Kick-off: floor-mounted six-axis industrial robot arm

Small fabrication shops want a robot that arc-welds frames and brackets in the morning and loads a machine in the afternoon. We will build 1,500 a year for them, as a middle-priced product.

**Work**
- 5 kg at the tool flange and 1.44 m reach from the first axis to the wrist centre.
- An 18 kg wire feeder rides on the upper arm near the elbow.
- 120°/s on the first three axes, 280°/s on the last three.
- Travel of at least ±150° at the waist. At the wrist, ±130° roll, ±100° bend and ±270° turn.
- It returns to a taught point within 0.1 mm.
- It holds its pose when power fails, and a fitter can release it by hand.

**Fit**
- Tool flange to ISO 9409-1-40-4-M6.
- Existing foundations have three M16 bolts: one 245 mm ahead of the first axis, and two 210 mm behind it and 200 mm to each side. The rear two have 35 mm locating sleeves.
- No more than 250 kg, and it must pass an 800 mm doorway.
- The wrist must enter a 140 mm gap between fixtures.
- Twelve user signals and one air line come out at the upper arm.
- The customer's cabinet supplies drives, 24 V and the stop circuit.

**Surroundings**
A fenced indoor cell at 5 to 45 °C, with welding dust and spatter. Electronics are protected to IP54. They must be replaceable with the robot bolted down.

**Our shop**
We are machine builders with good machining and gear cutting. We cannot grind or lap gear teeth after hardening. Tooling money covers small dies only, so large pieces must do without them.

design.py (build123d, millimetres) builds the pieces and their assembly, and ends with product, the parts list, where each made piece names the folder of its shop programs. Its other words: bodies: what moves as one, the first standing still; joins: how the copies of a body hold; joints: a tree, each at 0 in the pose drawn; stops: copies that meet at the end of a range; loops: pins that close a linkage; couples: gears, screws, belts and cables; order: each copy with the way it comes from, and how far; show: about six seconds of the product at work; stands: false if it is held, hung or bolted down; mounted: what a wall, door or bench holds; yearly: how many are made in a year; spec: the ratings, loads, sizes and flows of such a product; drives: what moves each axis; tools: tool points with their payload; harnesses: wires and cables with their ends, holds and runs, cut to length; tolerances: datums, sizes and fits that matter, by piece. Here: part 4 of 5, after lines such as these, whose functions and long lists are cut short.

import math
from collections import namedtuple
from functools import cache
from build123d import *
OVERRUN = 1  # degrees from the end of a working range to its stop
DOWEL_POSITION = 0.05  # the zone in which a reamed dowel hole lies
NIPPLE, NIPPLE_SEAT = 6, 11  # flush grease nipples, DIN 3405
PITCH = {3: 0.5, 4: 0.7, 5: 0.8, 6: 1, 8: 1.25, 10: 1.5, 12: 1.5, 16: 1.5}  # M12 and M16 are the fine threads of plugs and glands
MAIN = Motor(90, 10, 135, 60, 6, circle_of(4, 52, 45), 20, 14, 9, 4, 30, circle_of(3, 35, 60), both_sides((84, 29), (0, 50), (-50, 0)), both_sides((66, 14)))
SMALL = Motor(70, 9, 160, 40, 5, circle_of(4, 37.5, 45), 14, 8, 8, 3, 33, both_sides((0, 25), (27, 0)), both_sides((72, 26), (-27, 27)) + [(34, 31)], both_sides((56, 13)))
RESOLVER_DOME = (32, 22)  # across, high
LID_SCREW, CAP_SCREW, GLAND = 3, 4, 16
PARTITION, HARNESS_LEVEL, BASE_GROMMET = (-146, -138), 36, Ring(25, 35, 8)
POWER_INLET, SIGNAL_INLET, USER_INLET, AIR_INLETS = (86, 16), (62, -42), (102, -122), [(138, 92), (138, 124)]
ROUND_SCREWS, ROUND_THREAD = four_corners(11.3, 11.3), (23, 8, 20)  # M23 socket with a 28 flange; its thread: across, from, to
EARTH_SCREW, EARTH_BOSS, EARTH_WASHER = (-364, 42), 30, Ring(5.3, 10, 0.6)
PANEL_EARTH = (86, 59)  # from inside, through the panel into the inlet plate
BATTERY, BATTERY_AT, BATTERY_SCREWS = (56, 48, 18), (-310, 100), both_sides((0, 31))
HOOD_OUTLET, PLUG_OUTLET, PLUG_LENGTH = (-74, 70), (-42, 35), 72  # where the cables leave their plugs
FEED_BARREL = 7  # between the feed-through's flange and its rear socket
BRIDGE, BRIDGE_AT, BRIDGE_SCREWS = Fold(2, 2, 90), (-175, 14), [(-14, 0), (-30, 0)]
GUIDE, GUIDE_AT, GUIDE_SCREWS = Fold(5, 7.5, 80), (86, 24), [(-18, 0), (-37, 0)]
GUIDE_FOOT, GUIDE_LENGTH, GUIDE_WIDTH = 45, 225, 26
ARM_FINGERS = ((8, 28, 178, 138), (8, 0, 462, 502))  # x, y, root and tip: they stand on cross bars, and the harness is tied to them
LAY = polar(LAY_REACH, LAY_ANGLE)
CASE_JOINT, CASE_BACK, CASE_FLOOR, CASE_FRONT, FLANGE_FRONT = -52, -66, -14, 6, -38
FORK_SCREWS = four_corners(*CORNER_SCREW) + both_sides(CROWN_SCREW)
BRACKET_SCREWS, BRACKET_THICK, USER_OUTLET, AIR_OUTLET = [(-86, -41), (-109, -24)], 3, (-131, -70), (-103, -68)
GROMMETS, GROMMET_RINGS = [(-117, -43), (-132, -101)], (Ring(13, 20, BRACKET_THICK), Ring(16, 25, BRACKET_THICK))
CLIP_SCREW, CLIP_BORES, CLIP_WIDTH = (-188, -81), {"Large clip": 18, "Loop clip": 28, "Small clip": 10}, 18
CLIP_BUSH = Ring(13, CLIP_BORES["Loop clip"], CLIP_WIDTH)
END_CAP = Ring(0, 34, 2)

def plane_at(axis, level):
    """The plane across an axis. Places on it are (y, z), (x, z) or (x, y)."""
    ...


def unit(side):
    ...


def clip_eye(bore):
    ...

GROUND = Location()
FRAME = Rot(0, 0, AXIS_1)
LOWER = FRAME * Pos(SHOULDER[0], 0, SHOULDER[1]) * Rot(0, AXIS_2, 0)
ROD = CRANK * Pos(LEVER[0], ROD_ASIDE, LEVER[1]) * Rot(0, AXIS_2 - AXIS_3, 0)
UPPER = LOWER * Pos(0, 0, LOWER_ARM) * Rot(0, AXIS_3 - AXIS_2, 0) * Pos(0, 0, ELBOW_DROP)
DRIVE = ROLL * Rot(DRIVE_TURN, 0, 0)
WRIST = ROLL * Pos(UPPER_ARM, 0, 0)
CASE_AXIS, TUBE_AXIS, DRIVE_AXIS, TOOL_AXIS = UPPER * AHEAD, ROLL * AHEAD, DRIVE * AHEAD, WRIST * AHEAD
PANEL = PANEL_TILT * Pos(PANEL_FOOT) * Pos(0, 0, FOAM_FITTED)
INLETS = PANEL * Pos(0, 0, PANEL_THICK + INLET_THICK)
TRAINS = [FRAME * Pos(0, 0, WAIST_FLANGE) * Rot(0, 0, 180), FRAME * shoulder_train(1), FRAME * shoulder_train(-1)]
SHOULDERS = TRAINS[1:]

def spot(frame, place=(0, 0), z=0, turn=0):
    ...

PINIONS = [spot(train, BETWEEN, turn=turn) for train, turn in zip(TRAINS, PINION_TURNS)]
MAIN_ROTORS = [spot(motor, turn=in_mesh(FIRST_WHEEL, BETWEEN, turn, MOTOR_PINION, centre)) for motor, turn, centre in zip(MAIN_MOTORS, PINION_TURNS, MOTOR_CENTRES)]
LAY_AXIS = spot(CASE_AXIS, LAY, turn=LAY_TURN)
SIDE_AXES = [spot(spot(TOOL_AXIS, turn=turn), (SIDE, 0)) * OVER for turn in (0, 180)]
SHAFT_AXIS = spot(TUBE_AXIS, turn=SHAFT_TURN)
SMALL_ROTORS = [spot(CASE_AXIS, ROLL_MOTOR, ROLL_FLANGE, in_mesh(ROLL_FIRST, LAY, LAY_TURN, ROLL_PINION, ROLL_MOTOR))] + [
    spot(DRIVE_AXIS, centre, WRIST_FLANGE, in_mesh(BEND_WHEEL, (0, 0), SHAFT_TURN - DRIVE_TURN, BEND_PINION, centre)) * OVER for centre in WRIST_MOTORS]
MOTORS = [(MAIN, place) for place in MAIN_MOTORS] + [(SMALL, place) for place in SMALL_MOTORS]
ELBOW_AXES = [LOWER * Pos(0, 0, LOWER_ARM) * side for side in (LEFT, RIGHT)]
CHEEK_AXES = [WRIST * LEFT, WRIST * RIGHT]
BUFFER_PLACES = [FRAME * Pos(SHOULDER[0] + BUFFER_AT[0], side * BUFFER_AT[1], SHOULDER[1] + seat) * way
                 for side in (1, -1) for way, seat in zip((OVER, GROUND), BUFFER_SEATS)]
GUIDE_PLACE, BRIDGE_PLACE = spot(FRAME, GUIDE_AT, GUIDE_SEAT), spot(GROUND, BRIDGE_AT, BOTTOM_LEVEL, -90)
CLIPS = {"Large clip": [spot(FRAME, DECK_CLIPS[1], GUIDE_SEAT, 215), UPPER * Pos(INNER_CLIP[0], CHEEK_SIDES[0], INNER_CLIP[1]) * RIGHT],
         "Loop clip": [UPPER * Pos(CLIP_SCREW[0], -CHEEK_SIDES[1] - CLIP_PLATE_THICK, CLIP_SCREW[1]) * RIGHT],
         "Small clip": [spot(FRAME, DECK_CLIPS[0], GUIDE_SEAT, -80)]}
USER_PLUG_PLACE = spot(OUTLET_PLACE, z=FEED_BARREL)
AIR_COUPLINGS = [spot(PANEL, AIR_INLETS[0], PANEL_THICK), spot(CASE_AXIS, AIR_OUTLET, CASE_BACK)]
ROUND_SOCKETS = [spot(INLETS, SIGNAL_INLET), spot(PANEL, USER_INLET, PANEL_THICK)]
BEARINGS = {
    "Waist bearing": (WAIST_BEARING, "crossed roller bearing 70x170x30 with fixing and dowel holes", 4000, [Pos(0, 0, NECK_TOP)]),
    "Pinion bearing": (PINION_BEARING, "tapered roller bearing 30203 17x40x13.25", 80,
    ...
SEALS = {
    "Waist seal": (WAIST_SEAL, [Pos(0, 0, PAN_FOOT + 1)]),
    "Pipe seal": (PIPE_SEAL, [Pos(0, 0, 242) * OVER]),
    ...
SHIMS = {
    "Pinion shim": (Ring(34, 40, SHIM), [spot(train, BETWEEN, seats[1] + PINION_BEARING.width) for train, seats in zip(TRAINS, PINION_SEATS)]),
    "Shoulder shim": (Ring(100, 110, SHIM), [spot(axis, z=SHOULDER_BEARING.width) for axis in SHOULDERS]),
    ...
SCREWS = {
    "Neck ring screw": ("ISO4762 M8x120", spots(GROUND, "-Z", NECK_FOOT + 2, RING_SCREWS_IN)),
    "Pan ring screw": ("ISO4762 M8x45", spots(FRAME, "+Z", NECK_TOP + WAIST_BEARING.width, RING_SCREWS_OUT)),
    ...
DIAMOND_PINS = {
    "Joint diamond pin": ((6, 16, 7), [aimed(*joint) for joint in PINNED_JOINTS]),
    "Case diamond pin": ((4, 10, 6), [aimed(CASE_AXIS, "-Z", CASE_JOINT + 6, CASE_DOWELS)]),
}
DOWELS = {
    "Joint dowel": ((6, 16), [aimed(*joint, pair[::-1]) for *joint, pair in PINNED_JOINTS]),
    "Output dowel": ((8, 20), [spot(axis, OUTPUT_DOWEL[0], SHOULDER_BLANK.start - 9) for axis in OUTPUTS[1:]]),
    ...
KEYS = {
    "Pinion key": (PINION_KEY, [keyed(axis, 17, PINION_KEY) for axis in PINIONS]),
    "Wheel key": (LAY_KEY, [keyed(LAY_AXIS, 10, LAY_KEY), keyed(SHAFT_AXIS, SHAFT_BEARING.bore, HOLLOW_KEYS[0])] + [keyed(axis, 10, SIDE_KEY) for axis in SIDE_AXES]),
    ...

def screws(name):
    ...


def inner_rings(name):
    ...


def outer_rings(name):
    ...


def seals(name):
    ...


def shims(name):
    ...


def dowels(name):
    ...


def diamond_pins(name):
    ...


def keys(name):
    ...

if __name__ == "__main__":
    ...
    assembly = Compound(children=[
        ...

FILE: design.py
        *inner_rings("Elbow bearing"),  # Elbow bearing inner
        *outer_rings("Elbow bearing"),  # Elbow bearing outer
        *inner_rings("Front bearing"),  # Front bearing inner
        *outer_rings("Front bearing"),  # Front bearing outer
        *inner_rings("Rear bearing"),  # Rear bearing inner
        *outer_rings("Rear bearing"),  # Rear bearing outer
        *inner_rings("Gear bearing"),  # Gear bearing inner
        *outer_rings("Gear bearing"),  # Gear bearing outer
        *inner_rings("Shaft bearing"),  # Shaft bearing inner
        *outer_rings("Shaft bearing"),  # Shaft bearing outer
        *inner_rings("Pilot bearing"),  # Pilot bearing inner
        *outer_rings("Pilot bearing"),  # Pilot bearing outer
        *inner_rings("Tilt bearing"),  # Tilt bearing inner
        *outer_rings("Tilt bearing"),  # Tilt bearing outer
        *inner_rings("End bearing"),  # End bearing inner
        *outer_rings("End bearing"),  # End bearing outer
        *inner_rings("Neck bearing"),  # Neck bearing inner
        *outer_rings("Neck bearing"),  # Neck bearing outer
        *inner_rings("Tool bearing"),  # Tool bearing inner
        *outer_rings("Tool bearing"),  # Tool bearing outer
        *seals("Waist seal"),  # Waist seal
        *seals("Pipe seal"),  # Pipe seal
        *seals("Shoulder seal"),  # Shoulder seal
        *seals("Elbow seal"),  # Elbow seal
        *seals("Cheek seal"),  # Cheek seal
        *seals("Tube seal"),  # Tube seal
        *seals("Hub seal"),  # Hub seal
        *seals("Tilt seal"),  # Tilt seal
        *seals("Tool seal"),  # Tool seal
        *shims("Pinion shim"),  # Pinion shim
        *shims("Shoulder shim"),  # Shoulder shim
        *shims("Elbow shim"),  # Elbow shim
        *shims("Tube shim"),  # Tube shim
        *shims("Mesh shim"),  # Mesh shim
        *shims("End shim"),  # End shim
        *shims("Mitre shim"),  # Mitre shim
        *shims("Cross shim"),  # Cross shim
        *dowels("Joint dowel"),  # Joint dowel
        *dowels("Output dowel"),  # Output dowel
        *dowels("Ring dowel"),  # Ring dowel
        *dowels("Stop dowel"),  # Stop dowel
        *dowels("Case dowel"),  # Case dowel
        *dowels("Tube dowel"),  # Tube dowel
        *diamond_pins("Joint diamond pin"),  # Joint diamond pin
        *diamond_pins("Case diamond pin"),  # Case diamond pin
        *keys("Pinion key"),  # Pinion key
        *keys("Wheel key"),  # Wheel key
        *keys("Short key"),  # Short key
        *keys("Small key"),  # Small key
        *keys("Bevel key"),  # Bevel key
        *keys("Axle key"),  # Axle key
        *keys("Tool key"),  # Tool key
        *screws("Neck ring screw"),  # Neck ring screw
        *screws("Pan ring screw"),  # Pan ring screw
        *screws("Pan screw"),  # Pan screw
        *screws("Cover screw"),  # Cover screw
        *screws("Output screw"),  # Output screw
        *screws("Main motor screw"),  # Main motor screw
        *screws("Wrist motor screw"),  # Wrist motor screw
        *screws("Cap screw"),  # Cap screw
        *screws("Lid screw"),  # Lid screw
        *screws("Rod pin screw"),  # Rod pin screw
        *screws("Elbow screw"),  # Elbow screw
        *screws("Damper screw"),  # Damper screw
        *screws("Datum screw"),  # Datum screw
        *screws("Roll wheel screw"),  # Roll wheel screw
        *screws("Roll stop screw"),  # Roll stop screw
        *screws("Case screw"),  # Case screw
        *screws("Bracket screw"),  # Bracket screw
        *screws("Carrier screw"),  # Carrier screw
        *screws("Plate screw"),  # Plate screw
        *screws("Stay screw"),  # Stay screw
        *screws("Fork screw"),  # Fork screw
        *screws("Retainer screw"),  # Retainer screw
        *screws("Side cover screw"),  # Side cover screw
        *screws("Nose screw"),  # Nose screw
        *screws("Disc screw"),  # Disc screw
        *screws("Panel screw"),  # Panel screw
        *screws("Inlet screw"),  # Inlet screw
        *screws("Socket screw"),  # Socket screw
        *screws("Bottom screw"),  # Bottom screw
        *screws("Board screw"),  # Board screw
        *screws("Battery screw"),  # Battery screw
        *screws("Bridge screw"),  # Bridge screw
        *screws("Earth screw"),  # Earth screw
        *screws("Guide screw"),  # Guide screw
        *screws("Tab screw"),  # Tab screw
        *screws("Clip plate screw"),  # Clip plate screw
        *screws("Clip screw"),  # Clip screw
    ])


# ================================================================ the product
def some(name, first, last=None):
    return [f"{name}-{k}" for k in range(first, (last or first) + 1)]


def nth(name, k, count):
    """The k-th set of so many copies."""
    return some(name, (k - 1) * count + 1, k * count)


def every(*names):
    return [copy for name in names for copy in some(name, 1, len({**SCREWS, **DOWELS, **DIAMOND_PINS, **SEALS, **SHIMS}[name][1]))]


def inner(name, *numbers):
    return [f"{name} inner-{k}" for k in numbers or (1,)]


def outer(name, *numbers):
    return [f"{name} outer-{k}" for k in numbers or (1,)]


def bearing(name, k=1):
    return inner(name, k) + outer(name, k)


def joint_pins(k):
    return [f"Joint dowel-{k}", f"Joint diamond pin-{k}"]


def motor_glands(axis):
    return [motor_copy(axis, "gland"), f"Resolver gland-{axis}"]


def point(frame, x=0, y=0, z=0):
    return [round(value, 3) for value in (frame * Pos(x, y, z)).position]


def way(frame, x=0, y=0, z=0):
    return [round(value, 6) for value in ((frame * Pos(x, y, z)).position - frame.position).normalized()]


def motor_copy(axis, part):
    return f"Main {part}-{axis}" if axis < 4 else f"Wrist {part}-{axis - 3}"


def motor_fixed(axis):
    """What stands still with the motor of that axis."""
    return ([motor_copy(axis, part) for part in ("motor", "brake", "resolver", "O-ring", "cap", "gasket", "lid")] + motor_screws(axis)
            + nth("Cap screw", axis, 3) + nth("Lid screw", axis, 5) + motor_glands(axis))


def motor_screws(axis):
    return nth("Main motor screw", axis, 4) if axis < 4 else nth("Wrist motor screw", axis - 3, 4)


MOTOR_PINIONS = some("Main pinion", 1, 3) + ["Roll pinion-1", "Bend pinion-1", "Turn pinion-1"]
ROTORS = MAIN_ROTORS + SMALL_ROTORS
AXES = range(1, 7)
FRAME_CLIPS, FRAME_CLIP_SCREWS, BOTH_GROMMETS = ["Large clip-1", "Small clip-1"], ["Clip screw-1", "Clip screw-4"], ["Upper grommet-1", "Lower grommet-1"]
ORANGE = "#e8661f paint"
IRON, CAST_ALLOY, DIE_ALLOY, BAR_ALLOY = "ductile iron", "aluminium A356", "aluminium A380", "aluminium 6061-T6"
GEAR_STEEL, SHAFT_STEEL, SHEET = "case-hardening steel 16MnCr5", "alloy steel 42CrMo4", "steel DC01"
MADE = {
    (IRON, ORANGE): {"Base": "base", "Waist pan": "pan", "Frame": "frame", "Shoulder cover": "cover", "Lower arm": "lower_arm", "Crank": "crank",
                     "Tilt housing": "tilt_housing"},
    (CAST_ALLOY, ORANGE): {"Parallel rod": "rod", "Arm housing": "housing", "Case cover": "case_cover", "Wrist fork": "fork"},
    (DIE_ALLOY, ORANGE): {"Main cap": "main_cap", "Main lid": "main_lid", "Wrist cap": "small_cap"},
    (BAR_ALLOY, ORANGE): {"Arm tube": "tube", "Motor carrier": "carrier", "Motor plate": "motor_plate", "Left side cover": "side_cover"},
    (BAR_ALLOY, "light grey paint"): {"Right side cover": "side_cover"},
    (BAR_ALLOY, "aluminium"): {"Nose cap": "nose_cap", "Bearing holder": "bearing_holder"},
    ("aluminium 5052-H32", ORANGE): {"Wrist lid": "small_lid"},
    ("mild steel S235", ORANGE): {"Connector panel": "panel", "Inlet plate": "inlet_plate"},
    ("structural steel S355", ORANGE): {"Lifting tab": "lifting_tab", "Cable bracket": "bracket", "Cable guide": "cable_guide", "Cable stay": "cable_stay",
                                        "Clip plate": "clip_plate"},
    (SHEET, "zinc steel"): {"Bottom plate": "bottom_plate", "Tie bridge": "tie_bridge", "Bearing retainer": "retainer"},
    (SHEET, "black paint"): {"Datum cover": "pad_cover"},
    (GEAR_STEEL, "steel"): {"Pinion shaft": "pinion_shaft", "First wheel": "first_wheel", "Main pinion": "main_pinion", "Layshaft": "layshaft", "Lay wheel": "lay_wheel",
                            "Roll pinion": "roll_pinion", "Bend pinion": "bend_pinion", "Turn pinion": "turn_pinion", "Bend wheel": "bend_wheel", "Turn wheel": "turn_wheel",
                            "Hollow pinion": "hollow_pinion", "Central pinion": "central_pinion", "Side wheel": "side_wheel", "Waist wheel": "waist_wheel",
                            "Shoulder wheel": "shoulder_wheel", "Side shaft": "side_shaft", "Bevel wheel": "bevel_wheel", "Cross shaft": "cross_shaft", "Tool shaft": "tool_shaft"},
    (SHAFT_STEEL, "steel"): {"Roll wheel": "roll_wheel", "Hollow shaft": "hollow_shaft", "Central shaft": "central_shaft", "Tilt axle": "tilt_axle", "Nut ring": "nut_ring"},
    (SHAFT_STEEL, "blackened steel"): {"Roll stop": "roll_stop"},
    ("bearing steel 100Cr6", "steel"): {"Wear sleeve": "wear_sleeve"},
    ("structural steel S355", "blackened steel"): {"Stop pin": "stop_pin"},
    (SHAFT_STEEL, ORANGE): {"Elbow pin": "elbow_pin", "Crank pin": "crank_pin", "Tail pin": "tail_pin"},
    (SHAFT_STEEL, "nickel"): {"Tool disc": "tool_disc"},
    ("steel C45", "steel"): {"Standpipe": "standpipe", "Rod spacer": "rod_spacer", "Tool spacer": "tool_spacer"},
    (BAR_ALLOY, "black paint"): {"Pipe collar": "pipe_collar"},
    ("rubber NBR", "#5a3530 plastic"): {"Rod damper": "damper"},
    ("rubber NBR", "black rubber"): {"Main gasket": "main_gasket", "Wrist gasket": "small_gasket"},
    ("foam", "black rubber"): {"Panel gasket": "panel_gasket", "Bottom gasket": "bottom_gasket"},  # closed-cell EPDM
    ("FR4", "green plastic"): {"Measurement board": "board"},
}


def bought(name, finish, grams, material="steel", **more):
    return {"bought": name, "finish": finish, "grams": grams, "material": material, **more}


def male(d, length):
    return [{"male": True, "d": d, "pitch": PITCH[d], "from": [0, 0, 0], "to": [0, 0, -length]}]


def round_thread(outside, level=0, sense=1):
    across, start, end = ROUND_THREAD
    return [{"male": outside, "d": across, "pitch": 1, "from": [0, 0, level + sense * start], "to": [0, 0, level + sense * end]}]


def motor_pieces(prefix, motor, name, grams):
    threads = [{"male": False, "d": CAP_SCREW, "pitch": PITCH[CAP_SCREW], "from": [x, y, motor.length], "to": [x, y, motor.length - 9]} for x, y in motor.cap_screws]
    return {f"{prefix} motor": bought(name, ORANGE, grams[0], threads=threads), f"{prefix} rotor": bought(name, "steel", grams[1]),
            f"{prefix} brake": bought(name, "blackened steel", grams[2]), f"{prefix} resolver": bought(name, "copper", grams[3]),
            f"{prefix} O-ring": {"bought": f"ORING {motor.pilot + 4}x2"}}


PIECES = {
    **{name: {"folder": folder, "material": material, "finish": finish} for (material, finish), folders in MADE.items() for name, folder in folders.items()},
    **{name: {"bought": size} for name, (size, _) in SCREWS.items()},
    **{name: {"bought": SCREWS[name][0], "finish": ORANGE} for name in  # painted with the robot
       ("Cover screw", "Main motor screw", "Wrist motor screw", "Lid screw", "Case screw", "Bracket screw", "Plate screw", "Panel screw", "Rod pin screw", "Clip screw")},
    **{name: {"bought": f"ISO2338 {d}x{length}"} for name, ((d, length), _) in DOWELS.items()},
    **{name: bought(f"diamond locating pin {d}x{length}, hardened, straight shank p6", "steel", round(0.005 * d ** 2 * length, 1))
       for name, ((d, length, _), _) in DIAMOND_PINS.items()},
    **{name: bought(f"parallel key DIN 6885 {key.form} {key.width}x{key.width}x{key.length}", "steel", round(0.007 * key.width ** 2 * key.length, 1))
       for name, (key, _) in KEYS.items()},
    **{f"{name} {part}": bought(kind, "steel", round(share * grams)) for name, (_, kind, grams, _) in BEARINGS.items() for part, share in (("inner", 0.35), ("outer", 0.65))},
    **{name: bought(f"radial shaft seal {ring.bore}x{ring.outside}x{ring.width} NBR", "black rubber", round(ring.outside * ring.width / 20), "rubber NBR") for name, (ring, _) in SEALS.items()},
    **{name: bought(f"shim ring {ring.bore}x{ring.outside}x{ring.width:g}", "steel", round(0.006 * (ring.outside ** 2 - ring.bore ** 2) * ring.width, 1))
       for name, (ring, _) in SHIMS.items()},
    **motor_pieces("Main", MAIN, "AC servo motor 230 V 1 kW 4 Nm 2500 rpm 4 A with shaft seal, resolver and 24 V brake", (3950, 1100, 500, 50)),
    **motor_pieces("Wrist", SMALL, "AC servo motor 230 V 0.3 kW 0.9 Nm 3300 rpm 1.5 A with shaft seal, resolver and 24 V brake", (1550, 450, 250, 50)),
    "Main pinion pin": bought("spring pin ISO 8752 4x18", "blackened steel", 1),
    "Wrist pinion pin": bought("spring pin ISO 8752 3x12", "blackened steel", 0.4),
    "Needle bearing": bought("drawn cup needle roller bearing HK1512 15x21x12", "steel", 11),
    "Shaft bush": bought("wrapped plain bush ISO 3547 10x12x10, bronze lined with PTFE", "bronze", 2.5, "phosphor bronze"),
    "Grease ring": bought("Nilos sealing ring 30203 AV", "zinc steel", 3),
    "Grease nipple": bought("flush grease nipple DIN 3405 A M6x1", "zinc steel", 2, threads=male(NIPPLE, 6)),
    "Breather plug": bought("filler plug M12x1.5 with breather and seal", ORANGE, 16, "brass", threads=male(12, 7)),
    "Buffer": bought("polyurethane buffer 25x15, 90 Shore A, on a steel plate with stud M8x12", "black rubber", 22, "rubber PU", threads=male(8, 12)),
    "Standoff": {"bought": "STANDOFF M3x10"},
    "Battery nut": {"bought": "CLINCH M3"},
    "Bridge nut": {"bought": "CLINCH M4"},
    "Bulkhead nut": {"bought": "ISO4035 M12x1.5"},
    "Earth washer": bought("serrated lock washer DIN 6798 A 5.3", "zinc steel", 0.3),
    "Battery": bought("lithium battery pack 3.6 V 7.2 Ah with protection and PTC thermistor, in a hard case with lugs", "blue plastic", 70, "PVC"),
    "Power socket": bought("heavy-duty connector size 16 B, bulkhead housing with 40-pin insert 10 A 500 V", "grey paint", 190, "aluminium"),
    "Power hood": bought("heavy-duty connector size 16 B, side-entry hood with insert and gland", "#9aa3ad paint", 330, "aluminium"),
    "Round socket": bought("M23 flange socket 12-pin", "nickel", 45, "brass", threads=round_thread(True)),
    "User inlet": bought("M23 flange socket 16-pin", "nickel", 45, "brass", threads=round_thread(True)),
    "Signal plug": bought("M23 angled plug 12-pin", "black plastic", 90, "zinc", threads=round_thread(False)),
    "User socket": bought("M23 flange feed-through 16-pin", ORANGE, 70, "brass", threads=round_thread(True, FEED_BARREL) + round_thread(True, sense=-1)),
    "User plug": bought("M23 straight plug 16-pin with boot", "#3d4654 plastic", 70, "zinc", threads=round_thread(False)),
    "Dust cap": bought("M23 protective cap", "black plastic", 6, "PA6", threads=round_thread(False)),
    "Air coupling": bought("bulkhead air coupling M12x1.5 for 6 mm hose, 10 bar", ORANGE, 20, "brass", threads=male(12, 12)),
    **{f"{lead} gland": bought(f"cable gland with M16x1.5 thread for {grips} mm", ORANGE, 22, "brass", threads=male(GLAND, 6))
       for lead, grips in (("Main", "6 to 10"), ("Wrist", "5 to 9"), ("Resolver", "3 to 6"))},
    "Oil plug": bought("screw plug DIN 908 M12x1.5 with seal", ORANGE, 11, threads=male(12, 7)),
    "Stop sleeve": bought("polyurethane sleeve 18x36x24, 90 Shore A", "black rubber", 22, "rubber PU"),
    "Roll stop sleeve": bought("polyurethane sleeve 10x18x12, 90 Shore A", "black rubber", 2.5, "rubber PU"),
    "Base grommet": bought(f"split grommet {BASE_GROMMET.bore} mm for a {BASE_GROMMET.outside} mm hole", "black rubber", 8, "rubber EPDM"),
    "Plate cap": bought("push-in sealing cap for a 13 mm hole, NBR", "black rubber", 0.4, "rubber NBR"),
    "Hub cap": bought("sealing cap 68x8 NBR", "black rubber", 35, "rubber NBR"),
    "Damper bush": bought("spacer bush 6.4x9x5", "zinc steel", 1.2),
    "Rod circlip": bought("circlip DIN 472 47x1.75", "blackened steel", 6, "spring steel", flexible=True),
    **{f"{place} grommet": bought(f"split grommet {ring.bore} mm for a {ring.outside} mm hole", "black rubber", 3, "rubber EPDM") for place, ring in zip(("Upper", "Lower"), GROMMET_RINGS)},
    "Clip bush": bought("split rubber insert {}x{}x{} for a cable clamp".format(*CLIP_BUSH), "black rubber", 10, "rubber EPDM"),
    **{name: bought(f"P-clip {bore} mm, rubber lined", ORANGE, bore) for name, bore in CLIP_BORES.items()},
    "Blanking plug": bought("blanking plug M12x1.5", ORANGE, 24, "brass", threads=male(12, 12)),
    **{name: {"bought": SCREWS[name][0], "finish": "zinc steel"} for name in ("Tab screw", "Datum screw")},
    "V-ring": bought("V-ring seal V-160A NBR", "black rubber", 35, "rubber NBR"),
    "End cap": bought(f"push-in sealing cap for a {END_CAP.outside} mm hole, NBR", "black rubber", 2.5, "rubber NBR"),
    "Disc washer": bought("washer ISO 7094 6.6x22x2", "zinc steel", 5),
}

BODIES = {
    "base": ["Base-1"],
    "frame": ["Frame-1", "Waist pan-1", "Stop pin-1", "Stop sleeve-1", "Lifting tab-1", "Cable guide-1", *some("Shoulder cover", 1, 2), *some("Oil plug", 1, 9),
              "Breather plug-1", *some("Buffer", 1, 4), *FRAME_CLIPS, *FRAME_CLIP_SCREWS, *every("Pinion shim", "Shoulder shim"),
              *every("Pan ring screw", "Pan screw", "Cover screw", "Guide screw", "Tab screw", "Joint dowel", "Joint diamond pin", "Waist seal", "Pipe seal", "Shoulder seal"),
              *outer("Waist bearing"), *outer("Pinion bearing", *AXES), *outer("Shoulder bearing", 1, 2, 3, 4), *motor_fixed(1), *motor_fixed(2), *motor_fixed(3)],
    "lower arm": ["Lower arm-1", "Shoulder wheel-1", "Output dowel-1", "Rod damper-1", *nth("Output screw", 1, 6), *some("Elbow pin", 1, 2), *every("Elbow screw", "Elbow shim", "Damper screw"),
                  "Hub cap-1", "Datum cover-1", "Datum screw-1", *some("Damper bush", 1, 2), *inner("Shoulder bearing", 1, 2), *outer("Support bearing"), *inner("Elbow bearing", 1, 2)],
    "crank": ["Crank-1", "Shoulder wheel-2", "Hub cap-2", "Output dowel-2", "Crank pin-1", "Rod spacer-1", "Rod pin screw-1", *nth("Output screw", 2, 6),
              *inner("Shoulder bearing", 3, 4), *inner("Support bearing"), *inner("Rod bearing", 1)],
    "rod": ["Parallel rod-1", *some("Rod circlip", 1, 2), *outer("Rod bearing", 1, 2)],
    "upper arm": ["Arm housing-1", "Case cover-1", "Cable bracket-1", "Tail pin-1", "Rod spacer-2", "Rod pin screw-2", "User socket-1", "User plug-1", "Air coupling-2", "Bulkhead nut-3",
                  "Dust cap-2", "Clip bush-1", "Case diamond pin-1",
                  *BOTH_GROMMETS, *nth("Socket screw", 3, 4), *every("Case screw", "Bracket screw", "Case dowel", "Elbow seal", "Cheek seal", "Tube seal", "Hub seal", "Tube shim"),
                  *inner("Rod bearing", 2), *outer("Elbow bearing", 1, 2), *outer("Front bearing"), *outer("Rear bearing"), *outer("Gear bearing", 1, 2), *outer("Pilot bearing"),
                  *motor_fixed(4), "Large clip-2", "Loop clip-1", *some("Clip screw", 2, 3), "Clip plate-1", *every("Clip plate screw"),
                  "Oil plug-10", "Roll stop-1", "Roll stop sleeve-1", *every("Roll stop screw")],
    "tube": ["Arm tube-1", "Roll wheel-1", "Motor carrier-1", "V-ring-1", "Motor plate-1", "Cable stay-1", "Bearing holder-1", "Wrist fork-1", "Bearing retainer-1",
             "Left side cover-1", "Right side cover-1", *some("End cap", 1, 2), "Plate cap-1", *some("Needle bearing", 1, 2), *some("Grease nipple", 1, 4), *every("Stop dowel"),
             *every("Roll wheel screw", "Carrier screw", "Plate screw", "Stay screw", "Fork screw", "Retainer screw", "Side cover screw", "Tube dowel", "Tilt seal"),
             *inner("Front bearing"), *inner("Rear bearing"), *outer("Gear bearing", 3, 4), *outer("Shaft bearing", 1, 2), *outer("Pilot bearing", 2, 3),
             *outer("Tilt bearing", 1, 2), *outer("End bearing", 1, 2), *motor_fixed(5), *motor_fixed(6)],
    "hand": ["Tilt housing-1", "Tilt axle-1", "Axle key-1", "Bevel wheel-1", "Bevel key-1", "Mesh shim-1", "End shim-1", "Nose cap-1", "Grease nipple-5",
             *every("Nose screw", "Tool seal"), *inner("Tilt bearing", 1, 2), *inner("End bearing", 1), *outer("Neck bearing", 1, 2), *outer("Tool bearing")],
    "flange": ["Tool disc-1", "Tool shaft-1", "Tool spacer-1", "Mitre shim-1", "Tool key-1", "Disc washer-1", "Disc screw-1", *inner("Neck bearing"), *inner("Tool bearing")],
    "cross shaft": ["Cross shaft-1", "Mitre shim-2", "Cross shim-1", "Bevel key-2", "Mesh shim-2", *inner("Neck bearing", 2)],
    "cross wheel": ["Bevel wheel-2", "End shim-2", *inner("End bearing", 2)],
    **{f"pinion shaft {k}": [f"Pinion shaft-{k}", f"First wheel-{k}", f"Pinion key-{k}", *inner("Pinion bearing", 2 * k - 1, 2 * k)] + ["Grease ring-1"] * (k == 1)
       for k in (1, 2, 3)},
    **{f"side shaft {k + 4}": [f"Side shaft-{k}", f"Side wheel-{k}", f"Wheel key-{k + 2}", *inner("Gear bearing", k + 2)] for k in (1, 2)},
    "layshaft": ["Layshaft-1", "Lay wheel-1", "Wheel key-1", *inner("Gear bearing", 1, 2)],
    "hollow shaft": ["Hollow shaft-1", "Bend wheel-1", "Hollow pinion-1", "Wheel key-2", "Short key-1", *some("Shaft bush", 1, 2), *inner("Shaft bearing", 1, 2)],
    "central shaft": ["Central shaft-1", "Turn wheel-1", "Central pinion-1", *some("Small key", 1, 2), *inner("Pilot bearing", 2, 3)],
    **{f"rotor {k}": [motor_copy(k, "rotor"), MOTOR_PINIONS[k - 1], motor_copy(k, "pinion pin")] + inner("Pilot bearing") * (k == 4) for k in AXES},
}

CLINCHED = some("Standoff", 1, 4) + some("Battery nut", 1, 2) + some("Bridge nut", 1, 2)
# What is pressed into or onto each piece. Dowels, spring pins, wrapped bushes, clinch nuts and seals come oversize, and are drawn at their hole's size
PRESSED = {
    "Base-1": ["Standpipe-1", "Wear sleeve-1", "Pipe collar-2"], "Standpipe-1": ["Pipe collar-1"], "Waist wheel-1": every("Ring dowel"), "Bottom plate-1": CLINCHED,
    "Waist pan-1": ["Waist seal-1", "Stop pin-1", *joint_pins(1)], "Frame-1": every("Pipe seal", "Shoulder seal"),
    **{f"Shoulder cover-{k}": joint_pins(k + 1) for k in (1, 2)},
    **{f"Shoulder wheel-{k}": [f"Output dowel-{k}", f"Hub cap-{k}", *inner("Shoulder bearing", 2 * k - 1, 2 * k)] for k in (1, 2)},
    **{f"Pinion shaft-{k}": [f"First wheel-{k}", *inner("Pinion bearing", 2 * k - 1, 2 * k)] for k in (1, 2, 3)},
    **{motor_copy(k, "rotor"): [motor_copy(k, "pinion pin")] for k in AXES},
    "Crank-1": inner("Support bearing"), "Parallel rod-1": outer("Rod bearing", 1, 2),
    "Crank pin-1": inner("Rod bearing", 1), "Tail pin-1": inner("Rod bearing", 2), **{f"Elbow pin-{k}": inner("Elbow bearing", k) for k in (1, 2)},
    "Arm housing-1": every("Case dowel", "Case diamond pin", "Elbow seal", "Cheek seal", "Tube seal"), "Case cover-1": ["Hub seal-1"], "Motor plate-1": ["Plate cap-1"],
    "Layshaft-1": ["Lay wheel-1", *inner("Gear bearing", 1, 2)],
    "Arm tube-1": ["Bearing holder-1", *inner("Front bearing"), *inner("Rear bearing"), *some("Tube dowel", 1, 2), *every("Stop dowel")],
    "Roll wheel-1": ["Tube dowel-3"], "Motor carrier-1": ["V-ring-1"],
    "Hollow shaft-1": ["Bend wheel-1", "Hollow pinion-1", *some("Shaft bush", 1, 2), *inner("Shaft bearing", 1, 2)], "Central shaft-1": ["Turn wheel-1", "Central pinion-1"],
    "Wrist fork-1": [*every("Tilt seal"), *some("Needle bearing", 1, 2)],
    **{f"Side shaft-{k}": [f"Side wheel-{k}", *inner("Gear bearing", k + 2)] for k in (1, 2)},
    "Left side cover-1": ["End cap-1"], "Right side cover-1": ["End cap-2"],
    "Tilt axle-1": ["Tilt housing-1", "Bevel wheel-1", *inner("Tilt bearing", 1, 2), *inner("End bearing", 1)],
    "Cross shaft-1": inner("Neck bearing", 2),
    "Tool shaft-1": ["Tool disc-1", *inner("Neck bearing"), *inner("Tool bearing")], "Nose cap-1": ["Tool seal-1"],
}
# What is set in retaining compound. A pinion slides into its motor's shaft, which spares the motor's bearings; its cross pin carries the torque.
BONDED = {"Arm housing-1": outer("Front bearing") + outer("Rear bearing"), "Case cover-1": outer("Pilot bearing", 1),
          "Motor plate-1": outer("Pilot bearing", 2), "Stop pin-1": ["Stop sleeve-1"], "Roll stop-1": ["Roll stop sleeve-1"],
          **{motor_copy(k, "rotor"): [MOTOR_PINIONS[k - 1]] for k in AXES}}


def hinge(name, on, moves, axis, limits=None, now=0, z=0, **more):
    """A hinge about the z of axis; limits count from the calibration pose."""
    return {"name": name, "type": "hinge", "on": on, "moves": moves, "at": point(axis, z=z), "axis": way(axis, z=1),
            **({"range": [limit - now for limit in limits]} if limits else {}), **more}


def stops(joint, limits, now, *pairs):
    """What meets just past the lower and the upper end of a range."""
    return [{"joint": joint, "at": limit + side * OVERRUN - now, "between": pair} for side, limit, pair in zip((-1, 1), limits, pairs)]


def others_held(axis):
    return {f"axis {k}": 0 for k in AXES if k != axis}


def geared(follows, drive, follower, driver, between, sense=-1):
    return {"follows": follows, "drive": drive, "ratio": sense * driver.teeth / follower.teeth, "between": between}


def put(copies, frame, x=0, y=0, z=0, travel=60):
    """One step of the assembly: the copies come from that way of the frame."""
    return {"put": [copies] if isinstance(copies, str) else copies, "from": way(frame, x, y, z), "travel": travel}


def led_in(copy, frame, *legs):
    """A step that goes round a corner; the legs lead outward from the copy's place."""
    return {"put": [copy], "path": [[math.hypot(*leg) * share for share in way(frame, *leg)] for leg in legs]}


def group(name, first, *steps):
    return {"group": name, "steps": [{"put": [first] if isinstance(first, str) else first}, *steps]}


def motor_steps(axis):
    place, rotor = MOTORS[axis - 1][1], ROTORS[axis - 1]
    return [group(f"motor {axis}", [motor_copy(axis, part) for part in ("motor", "rotor", "brake", "resolver")],
                  put(MOTOR_PINIONS[axis - 1], rotor, z=-1), put(motor_copy(axis, "pinion pin"), rotor, x=1), put(motor_copy(axis, "O-ring"), place, z=-1, travel=90)),
            put(f"@motor {axis}", place, z=1, travel=200), put(motor_screws(axis), place, z=1, travel=200),
            group(f"cap {axis}", motor_copy(axis, "cap"), put(motor_glands(axis), place, z=-1)),
            put(f"@cap {axis}", place, z=1), put(nth("Cap screw", axis, 3), place, z=1)]


def train_steps(k, wheel, *steps):
    """Wheel and pinion shaft get their bearings under the press, and go into their case together, in mesh."""
    axis = PINIONS[k - 1]
    shaft = group(f"pinion shaft {k}", f"Pinion shaft-{k}", put(f"Pinion key-{k}", axis, x=1), put(f"First wheel-{k}", axis, z=1),
                  *[put("Grease ring-1", axis, z=1)] * (k == 1), put(bearing("Pinion bearing", 2 * k), axis, z=1), put(bearing("Pinion bearing", 2 * k - 1), axis, z=-1))
    return [group(f"train {k}", wheel, *steps, shaft, put(f"@pinion shaft {k}", TRAINS[k - 1], x=1, travel=80)), put(f"@train {k}", axis, z=1, travel=110)]


def shoulder_steps(k):
    axis = SHOULDERS[k - 1]
    return [*train_steps(k + 1, f"Shoulder wheel-{k}", put(bearing("Shoulder bearing", 2 * k), axis, z=1), put(bearing("Shoulder bearing", 2 * k - 1), axis, z=-1),
                         put(f"Output dowel-{k}", axis, z=-1)),
            put(nth("Output screw", k, 6), axis, z=1, travel=150), put(f"Hub cap-{k}", axis, z=1),
            group(f"cover {k}", f"Shoulder cover-{k}", put([f"Shoulder shim-{k}", f"Pinion shim-{k + 1}"], axis, z=-1),
                  put(joint_pins(k + 1), axis, z=-1), put(some("Oil plug", 4 * k - 2, 4 * k + 1), axis, z=1)),
            put(f"@cover {k}", axis, z=1), put(nth("Cover screw", k, 12), axis, z=1), *motor_steps(k + 1)]


def side_shaft_steps(k):
    axis = SIDE_AXES[k - 1]
    return [group(f"side shaft {k}", f"Side shaft-{k}", put(f"Needle bearing-{k}", axis, z=1, travel=80)),
            put(f"@side shaft {k}", axis, z=1),  # a tube over the shaft's tail presses the cup home
            put(bearing("Gear bearing", k + 2), axis, z=1), led_in(f"Wheel key-{k + 2}", axis, (5, 0, 0), (0, 0, 70))]


def elbow_steps(k):
    axis = ELBOW_AXES[k - 1]
    return [group(f"elbow pin {k}", f"Elbow pin-{k}", put(bearing("Elbow bearing", k), axis, z=-1)),
            *[put(copy, axis, z=1, travel=110) for copy in (f"Elbow shim-{k}", f"@elbow pin {k}", f"Elbow screw-{k}", f"Elbow seal-{k}")]]


def cheek_steps(k, cover):
    axis = CHEEK_AXES[k - 1]
    return [put(f"Bevel wheel-{k}", axis, z=1), put(f"End shim-{k}", axis, z=1), put(bearing("End bearing", k), axis, z=1),
            group(f"side cover {k}", cover, put(f"End cap-{k}", axis, z=1)),
            put(f"@side cover {k}", axis, z=1), put(nth("Side cover screw", k, 6), axis, z=1)]


WRIST_STEPS = group(
    "wrist", "Wrist fork-1", put(bearing("Pilot bearing", 3), WRIST, x=-1), *side_shaft_steps(1), *side_shaft_steps(2),
    put("Bearing retainer-1", WRIST, x=-1), put(every("Retainer screw"), WRIST, x=-1), put(some("Side wheel", 1, 2), WRIST, x=-1),
    put("Tilt housing-1", WRIST, x=1, travel=110),
    group("tilt axle", "Tilt axle-1", put("Mesh shim-1", WRIST, y=1), put("Bevel key-1", WRIST, x=1), put("Axle key-1", WRIST, x=-1)),
    put("@tilt axle", WRIST, y=1, travel=100),  # chilled, up to its collar; seals and bearings follow over its free ends
    *[put(copies, axis, z=1) for k, axis in enumerate(CHEEK_AXES, 1) for copies in (f"Tilt seal-{k}", bearing("Tilt bearing", k))],
    group("cross shaft", "Cross shaft-1", *[put(copies, WRIST, y=-1) for copies in ("Mitre shim-2", bearing("Neck bearing", 2), "Cross shim-1", "Mesh shim-2")],
          put("Bevel key-2", WRIST, x=1)),
    put("@cross shaft", WRIST, y=-1), *cheek_steps(1, "Left side cover-1"), *cheek_steps(2, "Right side cover-1"),
    group("tool shaft", "Tool shaft-1", *[put(copies, WRIST, x=1) for copies in ("Mitre shim-1", bearing("Neck bearing"), "Tool spacer-1", bearing("Tool bearing"))],
          put("Tool key-1", WRIST, y=1)),
    put("@tool shaft", WRIST, x=1, travel=70),
    group("nose cap", "Nose cap-1", put("Tool seal-1", WRIST, x=1)), put("@nose cap", WRIST, x=1), put(every("Nose screw"), WRIST, x=1),
    put("Tool disc-1", WRIST, x=1), put("Disc washer-1", WRIST, x=1), put("Disc screw-1", WRIST, x=1),
    put("Grease nipple-2", WRIST, z=1), put(some("Grease nipple", 3, 5), WRIST, z=-1))
UPPER_ARM_STEPS = group(
    "upper arm", "Arm housing-1", put("Large clip-2", UPPER, z=1), put("Clip screw-2", UPPER, y=-1, travel=140),
    group("loop clip", "Loop clip-1", put("Clip bush-1", UPPER, x=1)),
    *[put(copies, UPPER, y=-1) for copies in ("Clip plate-1", every("Clip plate screw"), "@loop clip", "Clip screw-3")],
    *[put(f"Cheek seal-{k}", axis, z=1) for k, axis in enumerate(ELBOW_AXES, 1)],
    group("tube", "Arm tube-1", put("Bearing holder-1", UPPER, x=1), put(bearing("Front bearing"), UPPER, x=-1, travel=190),
          *[put(copy, place, z=1) for copy, place in zip(every("Stop dowel"), DOWELS["Stop dowel"][1])]),
    put("Tube shim-1", UPPER, x=1), put("@tube", UPPER, x=1, travel=200),
    group("roll stop", "Roll stop-1", put("Roll stop sleeve-1", UPPER, z=1)), put("@roll stop", UPPER, z=-1), put(every("Roll stop screw"), UPPER, z=-1),
    put("Oil plug-10", UPPER, z=-1), put("Tube seal-1", UPPER, x=1, travel=470), put(bearing("Rear bearing"), UPPER, x=-1),
    put(every("Case dowel", "Case diamond pin"), UPPER, x=-1), put("Tube dowel-1", UPPER, x=-1), put("Tube dowel-2", UPPER, x=1),
    group("roll train", "Roll wheel-1",
          group("layshaft", "Layshaft-1", put("Wheel key-1", LAY_AXIS, x=1), put("Lay wheel-1", UPPER, x=-1),
                put(bearing("Gear bearing", 1), UPPER, x=1), put(bearing("Gear bearing", 2), UPPER, x=-1)),
          put("@layshaft", UPPER, y=LAY[0], z=LAY[1], travel=80)),
    put("@roll train", UPPER, x=-1), put(every("Roll wheel screw"), UPPER, x=-1, travel=80), put("Tube dowel-3", UPPER, x=-1),
    group("case cover", "Case cover-1", put("Hub seal-1", UPPER, x=1), put(bearing("Pilot bearing", 1), UPPER, x=1)),
    put("@case cover", UPPER, x=-1), put(every("Case screw"), UPPER, x=-1), *motor_steps(4),
    group("bracket", "Cable bracket-1", put(BOTH_GROMMETS, UPPER, x=-1), put("Air coupling-2", UPPER, x=1), put("Bulkhead nut-3", UPPER, x=-1),
          put("User socket-1", UPPER, x=-1), put(nth("Socket screw", 3, 4), UPPER, x=-1), put("Dust cap-2", UPPER, x=1)),
    put("@bracket", UPPER, x=-1), put(every("Bracket screw"), UPPER, x=-1),
    group("hollow shaft", "Hollow shaft-1", put("Shaft bush-1", UPPER, x=-1), put("Shaft bush-2", UPPER, x=1),
          put(bearing("Shaft bearing", 2), UPPER, x=1), put("Short key-1", SHAFT_AXIS, x=1), put("Hollow pinion-1", UPPER, x=1)),
    put("@hollow shaft", UPPER, x=1, travel=760), put(bearing("Shaft bearing", 1), UPPER, x=-1),
    group("central shaft", "Central shaft-1", put("Small key-2", SHAFT_AXIS, x=1), put("Central pinion-1", UPPER, x=1)), put("@central shaft", UPPER, x=1, travel=770),
    put("Wheel key-2", SHAFT_AXIS, x=1, travel=30), put("Small key-1", SHAFT_AXIS, x=1, travel=30),
    group("carrier", "Motor carrier-1", put("V-ring-1", UPPER, x=1)), put("@carrier", UPPER, x=-1), put(every("Carrier screw"), UPPER, x=-1),
    put("Bend wheel-1", UPPER, x=-1), put("Turn wheel-1", UPPER, x=-1),
    group("motor plate", "Motor plate-1", put(bearing("Pilot bearing", 2), UPPER, x=1), put(["Plate cap-1", "Grease nipple-1"], UPPER, x=-1)),
    put("@motor plate", UPPER, x=-1), put(every("Plate screw"), UPPER, x=-1),
    put("Cable stay-1", UPPER, x=-1), put(every("Stay screw"), UPPER, x=-1, travel=230), *motor_steps(5), *motor_steps(6),
    WRIST_STEPS, put("@wrist", UPPER, x=1),
    *[led_in(copy, WRIST, (21, 0, 0), (0, *place)) for copy, place in zip(every("Fork screw"), FORK_SCREWS)])
PAN_STEPS = group(
    "pan", "Waist pan-1", put("Waist seal-1", GROUND, z=-1), put(bearing("Waist bearing"), GROUND, z=1), put(every("Pan ring screw"), GROUND, z=1),
    put(joint_pins(1), GROUND, z=1), put("Oil plug-1", GROUND, z=-1),
    *train_steps(1, "Waist wheel-1", put(every("Ring dowel"), GROUND, z=-1), put("Nut ring-1", GROUND, z=1)),
    group("frame", "Frame-1", put("Pinion shim-1", GROUND, z=-1, travel=90), put("Pipe seal-1", GROUND, z=-1, travel=90),
          *[put(f"Buffer-{k}", place, z=1, travel=30) for k, place in enumerate(BUFFER_PLACES, 1)],
          put(["Breather plug-1", "Cable guide-1", *FRAME_CLIPS], GROUND, z=1), put(every("Guide screw") + FRAME_CLIP_SCREWS, GROUND, z=1),
          *[put(f"Shoulder seal-{k}", axis, z=1, travel=90) for k, axis in enumerate(SHOULDERS, 1)]),
    put("@frame", GROUND, z=1, travel=90), put(every("Pan screw"), GROUND, z=-1, travel=80),
    group("stop", "Stop pin-1", put("Stop sleeve-1", GROUND, z=-1)), put("@stop", GROUND, z=-1))

# Socket cap screws are 12.9, and all screws get a thread locker that seals. Motor seats, datums and earth points are kept free of paint.
# The joints of gear cases, motor caps and inlet plate, and both faces of the waist bearing's inner ring, get flange sealant.
# The waist is filled with oil up to its first wheel; the bearing above that is packed with grease, which its sealing ring keeps in
# The shoulder cases run in oil. Axis 4 is regreased through its plug, and the five gear rooms of the wrist's drive through their nipples.
ORDER = [
    {"put": ["Base-1"]}, put(["Standpipe-1", "Wear sleeve-1"], GROUND, z=1), put("Pipe collar-2", GROUND, z=-1, travel=130), PAN_STEPS, put("@pan", GROUND, z=1, travel=150),
    put(every("Neck ring screw"), GROUND, z=-1, travel=210), put("Pipe collar-1", GROUND, z=1, travel=30), *motor_steps(1),
    group("lower arm", "Lower arm-1", put("Rod damper-1", LOWER, x=-1), put(some("Damper bush", 1, 2), LOWER, x=-1), put(every("Damper screw"), LOWER, x=-1),
          put("Datum cover-1", LOWER, x=1), put("Datum screw-1", LOWER, x=1),
          group("crank", "Crank-1", put(bearing("Support bearing"), LOWER, y=1)), put("@crank", LOWER, y=-1),
          group("rod", "Parallel rod-1", put(bearing("Rod bearing", 1), ROD, y=1), put(bearing("Rod bearing", 2), ROD, y=1), put(some("Rod circlip", 1, 2), ROD, y=1),
                put("Crank pin-1", ROD, y=1), put(some("Rod spacer", 1, 2), ROD, y=-1)),
          put("@rod", ROD, y=1), put("Rod pin screw-1", ROD, y=-1)),
    put("@lower arm", FRAME, x=-0.5, z=1, travel=320), *shoulder_steps(1), *shoulder_steps(2), put("Lifting tab-1", FRAME, y=1), put("Tab screw-1", FRAME, y=1),
    UPPER_ARM_STEPS, put("@upper arm", UPPER, z=1, travel=150),
    *elbow_steps(1), *elbow_steps(2), put("Tail pin-1", UPPER, y=1, travel=130), put("Rod pin screw-2", UPPER, y=-1),
    put("Base grommet-1", GROUND, x=-1, travel=20),
    group("bottom plate", "Bottom plate-1", put(CLINCHED, GROUND, z=-1), put(["Bottom gasket-1", "Measurement board-1", "Battery-1", "Tie bridge-1"], GROUND, z=1),
          put(every("Board screw", "Battery screw", "Bridge screw"), GROUND, z=1)),
    put("@bottom plate", GROUND, z=-1, travel=90), put(every("Bottom screw"), GROUND, z=-1),
    put("Earth washer-1", GROUND, z=1, travel=90), put("Earth screw-1", GROUND, z=1, travel=90), put("User plug-1", UPPER, x=-1, travel=20),
    *[put(copies, place, z=1, travel=25) for k, (_, place) in enumerate(MOTORS, 1) for copies in (motor_copy(k, "gasket"), motor_copy(k, "lid"), nth("Lid screw", k, 5))],
    group("panel", "Connector panel-1", put(["Inlet plate-1", "User inlet-1", "Air coupling-1", "Blanking plug-1"], PANEL, z=1), put(["Power socket-1", "Round socket-1"], PANEL, z=1),
          put(every("Inlet screw") + some("Socket screw", 1, 8), PANEL, z=1), put(some("Bulkhead nut", 1, 2) + ["Earth washer-2"], PANEL, z=-1), put("Earth screw-2", PANEL, z=-1)),
    put("Panel gasket-1", PANEL, z=1), put("@panel", PANEL, z=1), put(every("Panel screw"), PANEL, z=1), put(["Power hood-1", "Signal plug-1", "Dust cap-1"], PANEL, z=1),
]

# ================================================================ wiring
# Supply rails, all from the controller's cabinet:
#   motor phases   3 x 230 V from its six drives, 4 A (axes 1 to 3) and 1.5 A (axes 4 to 6) without end; grey floor cable, power socket
#   brakes         24 V, 0.5 A each, from its brake contactor, which the stop button drops together with the drives; the same cable
#   measurement    24 V, 0.1 A, and RS-485; white floor cable, round socket 1, J7 of the board; 3.6 V from the battery on J8 when that is off
# Each motor takes U, V, W, PE and its two brake wires from the power socket, through its first gland.
# The panel is wired on the bench, and its loom plugs into the manipulator's harness, so that it comes right off for board and battery.
# Each resolver takes a screened cable of three pairs from J1 to J6 of the board, through the second gland; the screens are earthed at the board.
# The socket's two leading PE contacts go to the earth screws of base and panel; frame, upper arm and tube are earthed through their motors, 0.08 ohm at most.
# To free a brake by hand, a battery box is plugged onto the power socket in place of the cabinet's cable; each of its six switches feeds one pair of brake wires.
# The user's signals and air run from the panel to the bracket on the upper arm.
RESOLVER_CORES = (("EXC", "red"), ("GND", "blue"), ("SIN{}", "green"), ("SIN{}_RET", "yellow"), ("COS{}", "white"), ("COS{}_RET", "brown"), ("SCREEN", "screen"))
USER_COLOURS = ("white", "brown", "green", "yellow", "grey", "pink")
SIGNAL_CABLE = {"kind": "6x0.14 screened robot cable, twisted pairs", "d": 4.2}
SERIAL_CORES = (("+24V", "red"), ("GND", "blue"), ("RS485_A", "green"), ("RS485_B", "yellow"), ("SCREEN", "screen"))
LOOM_PLUGS = {"main motors": ("Mini-Fit 2x9", (-290, 88, 64), 0), "wrist motors": ("Mini-Fit 2x10", (-300, -66, 70), 0),
              "user": ("Micro-Fit 2x7", (-272, -121, 68), -1)}  # housing, place and slope


def led(frame, *places):
    return [point(frame, *place) for place in places]


def wire_end(copy, by, frame, at, out, **more):
    return {"on": copy, "by": by, "at": point(frame, *at), "out": way(frame, *out), **more}


def open_end(frame, at, out, **more):
    return {"by": "open", "at": point(frame, *at), "out": way(frame, *out), **more}


def held(how, copy, frame, at, along):
    return {how: copy, "at": point(frame, *at), "along": way(frame, *along)}


def clipped(name, k):
    return held("by", f"{name}-{k}", CLIPS[name][k - 1], (0, *clip_eye(CLIP_BORES[name])), (1, 0, 0))


def motor_end(axis, k):
    """One of the two sockets on the resolver's dome."""
    motor, place = MOTORS[axis - 1]
    socket = spot(place, z=motor.length + RESOLVER_DOME[1] - 4, turn=(24, -24)[k])
    return wire_end(motor_copy(axis, "motor"), ("Micro-Fit 2x3", "JST PHD 2x4")[k], socket, (RESOLVER_DOME[0] / 2, 0, 0), (1, 0, 0), row=way(socket, y=1), fitted_in_place=True)


def gland_hold(axis, k):
    motor, place = MOTORS[axis - 1]
    return held("by", motor_glands(axis)[k], place, (*motor.glands[k], motor.length - 8), (0, 0, 1))


def run(*via, cover=None):
    return {"via": list(via), "cover": cover} if cover else list(via)


def to_motor(start, axis, lengths, points, cover):
    """Power and resolver leads side by side, from a hold through the glands to their sockets."""
    return [step for k, lead in enumerate(("power", "resolver")) for step in (
        run(start, lengths[k], *points((1, -1)[k]), f"{lead} gland {axis}", cover=cover), run(f"{lead} gland {axis}", IN_CAP[axis > 3][k], f"{lead} {axis}"))]


def motor_leads(axis):
    size, amps = ("AWG18 flex 600 V", 4) if axis < 4 else ("AWG22 flex 600 V", 1.5)
    return [(f"M{axis} U", f"{size} brown", amps), (f"M{axis} V", f"{size} black", amps), (f"M{axis} W", f"{size} grey", amps), ("PE", "AWG18 flex 600 V green-yellow", 0),
            (f"M{axis} BRAKE+", "AWG24 flex 600 V red", 0.5), (f"M{axis} BRAKE-", "AWG24 flex 600 V blue", 0.5)]


def power_wires(on_panel):
    """Motor wires on one side of the loom's plugs."""
    leads = [(f"{'main' if axis < 4 else 'wrist'} motors.{6 * ((axis - 1) % 3) + pin}", f"power {axis}.{pin}", *lead)
             for axis in AXES for pin, lead in enumerate(motor_leads(axis), 1)]
    return [[net, plug, f"power inlet.{pin}" if on_panel else load, *wire] for pin, (plug, load, net, *wire) in enumerate(leads, 1)]


def loom_plugs(on_panel):
    """The halves of the plug pairs under the panel's window."""
    out, other = (-1, "Manipulator") if on_panel else (1, "Panel loom")
    return {name: {"by": kind, "at": list(at), "out": [out, 0, out * slope], "row": [0, 1, 0], "mates": f"{other}.{name}"} for name, (kind, at, slope) in LOOM_PLUGS.items()}


def user_cables(socket):
    """Two thin cables share the twelve signals, and bear the twist of axis 1."""
    cores = [[f"USER{pin}", str(pin), str(pin), colour, 0.5] for pin, colour in enumerate(2 * USER_COLOURS, 1)]
    return [{**SIGNAL_CABLE, "from": "user", "to": socket, "cores": half + [["SCREEN", pin, pin, "screen", 0]]} for half, pin in ((cores[:6], "13"), (cores[6:], "14"))]


def lone_cable(name, kind, d, first, last, *via, after="Dust cap-1", **more):
    return {"name": name, "after": after, "ends": {"a": first, "b": last}, "runs": [["a", *via, "b"]],
            "cables": [{"kind": kind, "d": d, "from": "a", "to": "b", **more}]}


IN_CAP = ((59, 64), (49, 54))  # free lengths of power and resolver lead, in a main cap and in a wrist cap
STAY_LEADS = {"power": (7, 3, 245, 1), "resolver": (-9, 0, 225, -1)}  # of motors 5 and 6: y and z on the stay, length on to a gland, that gland's side
# The harness is threaded up while the base is still open below. Nothing holds it under the dome, so a new one is drawn in behind the old.
# Its tie in the box and its plugs on the board are reached through the panel's window; both ties of axis 1 are closed with that axis at 0.
BASE_SHUT = {"after": "@bottom plate"}
MANIPULATOR_HARNESS = {
    "name": "Manipulator", "after": "Base grommet-1",
    "ends": {**loom_plugs(on_panel=False),
             "user outlet": wire_end("User socket-1", "M23 16", USER_PLUG_PLACE, (0, 0, PLUG_LENGTH), (0, 0, 1), drawn="User plug-1", fitted_in_place=True),
             **{f"air {name}": wire_end(f"Air coupling-{k}", "fitting", place, (0, 0, -12), (0, 0, -1)) for k, name, place in zip((1, 2), ("inlet", "outlet"), AIR_COUPLINGS)},
             **{f"board {k}": {"board": "Measurement board-1", "ref": f"J{k}", "keyed": "length of its branch and a numbered sleeve", **BASE_SHUT} for k in AXES},
             **{f"{lead} {axis}": motor_end(axis, k) for axis in AXES for k, lead in enumerate(("power", "resolver"))}},
    "holds": {"box": {**held("tie", "Tie bridge-1", GROUND, (BRIDGE_AT[0], 0, HARNESS_LEVEL), (1, 0, 0)), **BASE_SHUT},
              **{name: held("tie", "Cable guide-1", GUIDE_PLACE * Rot(0, -GUIDE.angle, 0), (height, 0, off), (sense, 0, 0))
                 for name, height, off, sense in (("waist head", GUIDE_LENGTH - 12, 15, 1), ("guide", GUIDE_LENGTH / 2, -12, -1))},
              "deck": clipped("Large clip", 1), "deck right": clipped("Small clip", 1),
              "deck rear": {"at": point(FRAME, -140, 12, 278), "along": way(FRAME, x=-1)},
              **{name: held("tie", "Lower arm-1", LOWER, (x + 15, y, 0.3 * root + 0.7 * end), (0, 0, 1)) for name, (x, y, root, end) in zip(("arm foot", "arm head"), ARM_FINGERS)},
              "tail": clipped("Large clip", 2), "loop": {**clipped("Loop clip", 1), "by": "Clip bush-1"},
              "under motor": {"at": point(UPPER, 45, -130, -81), "along": way(UPPER, 1, 0, 0.2)},
              **{name: held("by", copy, CASE_AXIS, (*place, CASE_BACK - BRACKET_THICK / 2), (0, 0, 1))
                 for name, copy, place in zip(("upper grommet", "lower grommet"), BOTH_GROMMETS, GROMMETS)},
              **{f"{lead} tie": held("tie", "Cable stay-1", DRIVE, (-308, y, z), (1, 0, 0)) for lead, (y, z, *_) in STAY_LEADS.items()},
              **{f"{lead} fork": {"at": point(DRIVE, -255, y, z), "along": way(DRIVE, x=1)} for lead, (y, z, *_) in STAY_LEADS.items()},
              **{f"{lead} gland {axis}": gland_hold(axis, k) for axis in AXES for k, lead in enumerate(("power", "resolver"))}},
    "runs": [run("main motors", 175, "box"), run("wrist motors", 170, "box"), run("user", 185, "box"),
             run("air inlet", 270, [-262, 60, 110], [-262, 15, 60], [-225, 5, 40], "box"),
             *[run(f"board {k}", length, [-256, 20 * k - 116, 52], "box") for k, length in zip(AXES, (185, 170, 155, 140, 130, 130))],
             # Through axis 1 the leads hang loose side by side, and each twists by itself over the upright 0.42 m: 405 degrees a metre.
             run("box", 635, [-120, 0, HARNESS_LEVEL], [-40, 0, 40], [0, 0, 100], [0, 0, 250], *led(FRAME, (50, 12, 345)), "waist head"),
             run("waist head", 215, *led(FRAME, (122, 24, 498), (152, 24, 495), (155, 24, 450)), "guide", cover="sleeve"),
             run("guide", 230, *led(FRAME, (108, 40, 300), (65, 62, 272), (-10, 64, 268)), "deck", cover="sleeve"),
             run("deck", 115, *led(FRAME, (-95, 12, 272)), "deck rear", cover="orange sleeve"),
             run("deck", 130, *led(FRAME, (-80, 8, 270), (-100, -22, 272)), "deck right", cover="orange sleeve"),
             *to_motor("deck rear", 1, (160, 175), lambda side: led(FRAME, (-182, 45 - 8 * side, 292), (-185, 76 - 14 * side, 335)), "orange sleeve"),
             *to_motor("deck rear", 2, (445, 450), lambda side: led(FRAME, (-200, 55, 272 + 5 * side), (-185, 145, 272 + 5 * side), (-50, 200, 276 + 8 * side)), "orange sleeve"),
             *to_motor("deck right", 3, (280, 270), lambda side: led(FRAME, (-72 - 4 * side, -160, 266 + 3 * side)), "orange sleeve"),
             run("waist head", 300, *led(FRAME, (135, 15, 510), (175, 5, 505), (150, 10, 545), (100, 22, 560)), "arm foot", cover="braid"),
             run("arm foot", 350, "arm head", cover="sleeve"),
             run("arm head", 290, *led(UPPER, (25, 0, -135), (-25, 5, -112), (-85, 32, -106)), "tail", cover="braid"),
             run("tail", 435, *led(UPPER, (-200, 38, -108), (-250, 5, -134), (-256, -60, -144), (-212, -112, -152), (-130, -130, -120)), "lower grommet", cover="sleeve"),
             run("tail", 320, *led(UPPER, (-210, 40, -106), (-244, -10, -122), (-236, -70, -114), (-196, -120, -88)), "user outlet", cover="sleeve"),
             run("tail", 320, *led(UPPER, (-194, 34, -106), (-218, -10, -116), (-210, -62, -112), (-165, -100, -90)), "air outlet"),
             run("lower grommet", 116, "under motor", cover="sleeve"),
             *to_motor("under motor", 4, (137, 134), lambda side: led(UPPER, (115, -113 + 12 * side, -64)), "sleeve"),
             # The leads of motors 5 and 6 turn back under motor 4; their two loops behind the arm take the turn of axis 4.
             run("under motor", 345, *led(UPPER, (105, -134, -58), (136, -108, -45), (108, -80, -52), (20, -98, -52)), "upper grommet", cover="sleeve"),
             run("upper grommet", 128, "loop", cover="sleeve"),
             run("loop", 370, *led(UPPER, (-235, -105, -58), (-300, -112, -20), (-365, -85, 12), (-385, -35, 15), (-355, 0, 5)), "power tie", cover="sleeve"),
             run("loop", 415, *led(UPPER, (-265, -102, -88), (-340, -106, -96), (-412, -92, -74), (-432, -48, -38), (-390, -12, -10)), "resolver tie", cover="sleeve"),
             *[run(f"{lead} tie", 53, f"{lead} fork") for lead in STAY_LEADS],
             *[step for axis, turn in ((5, 0), (6, 180)) for k, (lead, (_, z, length, side)) in enumerate(STAY_LEADS.items()) for step in (
                 run(f"{lead} fork", length, *led(DRIVE * Rot(turn, 0, 0), (-200, 22, 2), (-160 + 12 * side, 54, 10), (-195, 56, 45 - 13 * side)),
                     f"{lead} gland {axis}", cover="orange sleeve"),
                 run(f"{lead} gland {axis}", IN_CAP[1][k], f"{lead} {axis}"))]],
    "wires": power_wires(on_panel=False),
    "cables": [*[{**SIGNAL_CABLE, "from": f"board {k}", "to": f"resolver {k}",
                  "cores": [[net.format(k), str(pin), str(pin), colour, 0.02] for pin, (net, colour) in enumerate(RESOLVER_CORES, 1)]} for k in AXES],
               *user_cables("user outlet"),
               {"kind": "PU hose 6x4, blue", "d": 6, "from": "air inlet", "to": "air outlet"}],
}
POWER_SOCKET = spot(INLETS, POWER_INLET)
POWER_PINS = {**{str(k + 1): (6 * (k // 4) - 27, 5 * (k % 4) - 7.5) for k in range(38)}, "PE1": (-37, 0), "PE2": (37, 0)}
PANEL_LOOM = {
    "name": "Panel loom", "after": "Panel gasket-1",
    "ends": {"power inlet": wire_end("Power socket-1", "solder", POWER_SOCKET, (0, 0, -14), (0, 0, -1),
                                     pins={pin: point(POWER_SOCKET, *place, -14) for pin, place in POWER_PINS.items()}),
             "user inlet": wire_end("User inlet-1", "solder", ROUND_SOCKETS[1], (0, 0, -12), (0, 0, -1), pitch=1.2),
             "earth": wire_end("Earth screw-1", "ring M5", GROUND, (*EARTH_SCREW, EARTH_BOSS + EARTH_WASHER.width), (1, 0, 0), row=[0, 0, 1]),
             "panel earth": wire_end("Earth screw-2", "ring M5", PANEL, (*PANEL_EARTH, -EARTH_WASHER.width), (1, 0, 0), row=way(PANEL, z=-1)),
             **loom_plugs(on_panel=True)},
    "runs": [run("power inlet", 130, "main motors"), run("power inlet", 125, "wrist motors"), run("user inlet", 64, "user"),
             run("power inlet", 220, [-290, 30, 70], [-290, 50, 38], "earth"), run("power inlet", 90, "panel earth")],
    "wires": [*power_wires(on_panel=True), ["PE", "power inlet.PE1", "earth.1", "2.5 mm2 green-yellow"], ["PE", "power inlet.PE2", "panel earth.1", "2.5 mm2 green-yellow"]],
    "cables": user_cables("user inlet"),
}
HARNESSES = [
    MANIPULATOR_HARNESS,
    PANEL_LOOM,
    lone_cable("Serial lead", "4x0.25 screened cable, twisted pairs", 4.6, wire_end("Round socket-1", "solder", ROUND_SOCKETS[0], (0, 0, -12), (0, 0, -1)),
               {"board": "Measurement board-1", "ref": "J7"}, 260, after="User plug-1",
               cores=[[net, str(pin), str(pin), colour, 0.1] for pin, (net, colour) in enumerate(SERIAL_CORES, 1)]),
    {"name": "Battery lead", "after": "Bridge screw-2",
     "ends": {"a": wire_end("Battery-1", "lead", GROUND, (BATTERY_AT[0] - 14, BATTERY_AT[1] - BATTERY[1] / 2, 17), (0, -1, 0)), "b": {"board": "Measurement board-1", "ref": "J8"}},
     "runs": [run("a", 92, [-325, 24, 42], "b", cover="twisted")], "wires": [["BATTERY", "a.1", "b.1", "AWG24 red", 0.05], ["GND", "a.2", "b.2", "AWG24 black", 0.05]]},
    lone_cable("Power floor cable", "40x0.75 screened cable, grey", 19,
               wire_end("Power socket-1", "heavy-duty 40", spot(INLETS, POWER_INLET), (HOOD_OUTLET[0], 0, HOOD_OUTLET[1]), (-1, 0, 0), drawn="Power hood-1", amps=10),
               open_end(GROUND, (-400, -292, 12), (-1, 0.45, 0)), 450, [-538, -140, 14], amps=4),
    lone_cable("Signal floor cable", "4x0.25 screened cable, white", 8,
               wire_end("Round socket-1", "M23 12", ROUND_SOCKETS[0], (PLUG_OUTLET[0], 0, PLUG_OUTLET[1]), (-1, 0, 0), drawn="Signal plug-1"),
               open_end(GROUND, (40, -288, 9), (-1, 0, 0)), 675, [-428, -168, 9], amps=0.1),
]


def pinned(cuts, *names):
    """Dowel holes are held to a close position, so that pieces change over between robots."""
    return {"features": [{"at": list(plane_at(cut.side[1], cut.level).from_local_coords(place) - unit(cut.side) * cut.depth / 2), "size": "H7", "position": DOWEL_POSITION}
                         for cut in cuts if cut.name in names for place in cut.places]}


product = {
    "name": "Six-axis industrial robot with parallel rod, 5 kg, 1.44 m",
    "yearly": 1500,
    "pieces": PIECES,
    "bodies": BODIES,
    "joins": [*[[copy, host, "press"] for host, copies in PRESSED.items() for copy in copies],
              *[[copy, host, "glue"] for host, copies in BONDED.items() for copy in copies],
              ["Power hood-1", "Power socket-1", "press"]],  # the hood is plugged on, and the socket's two levers latch over it
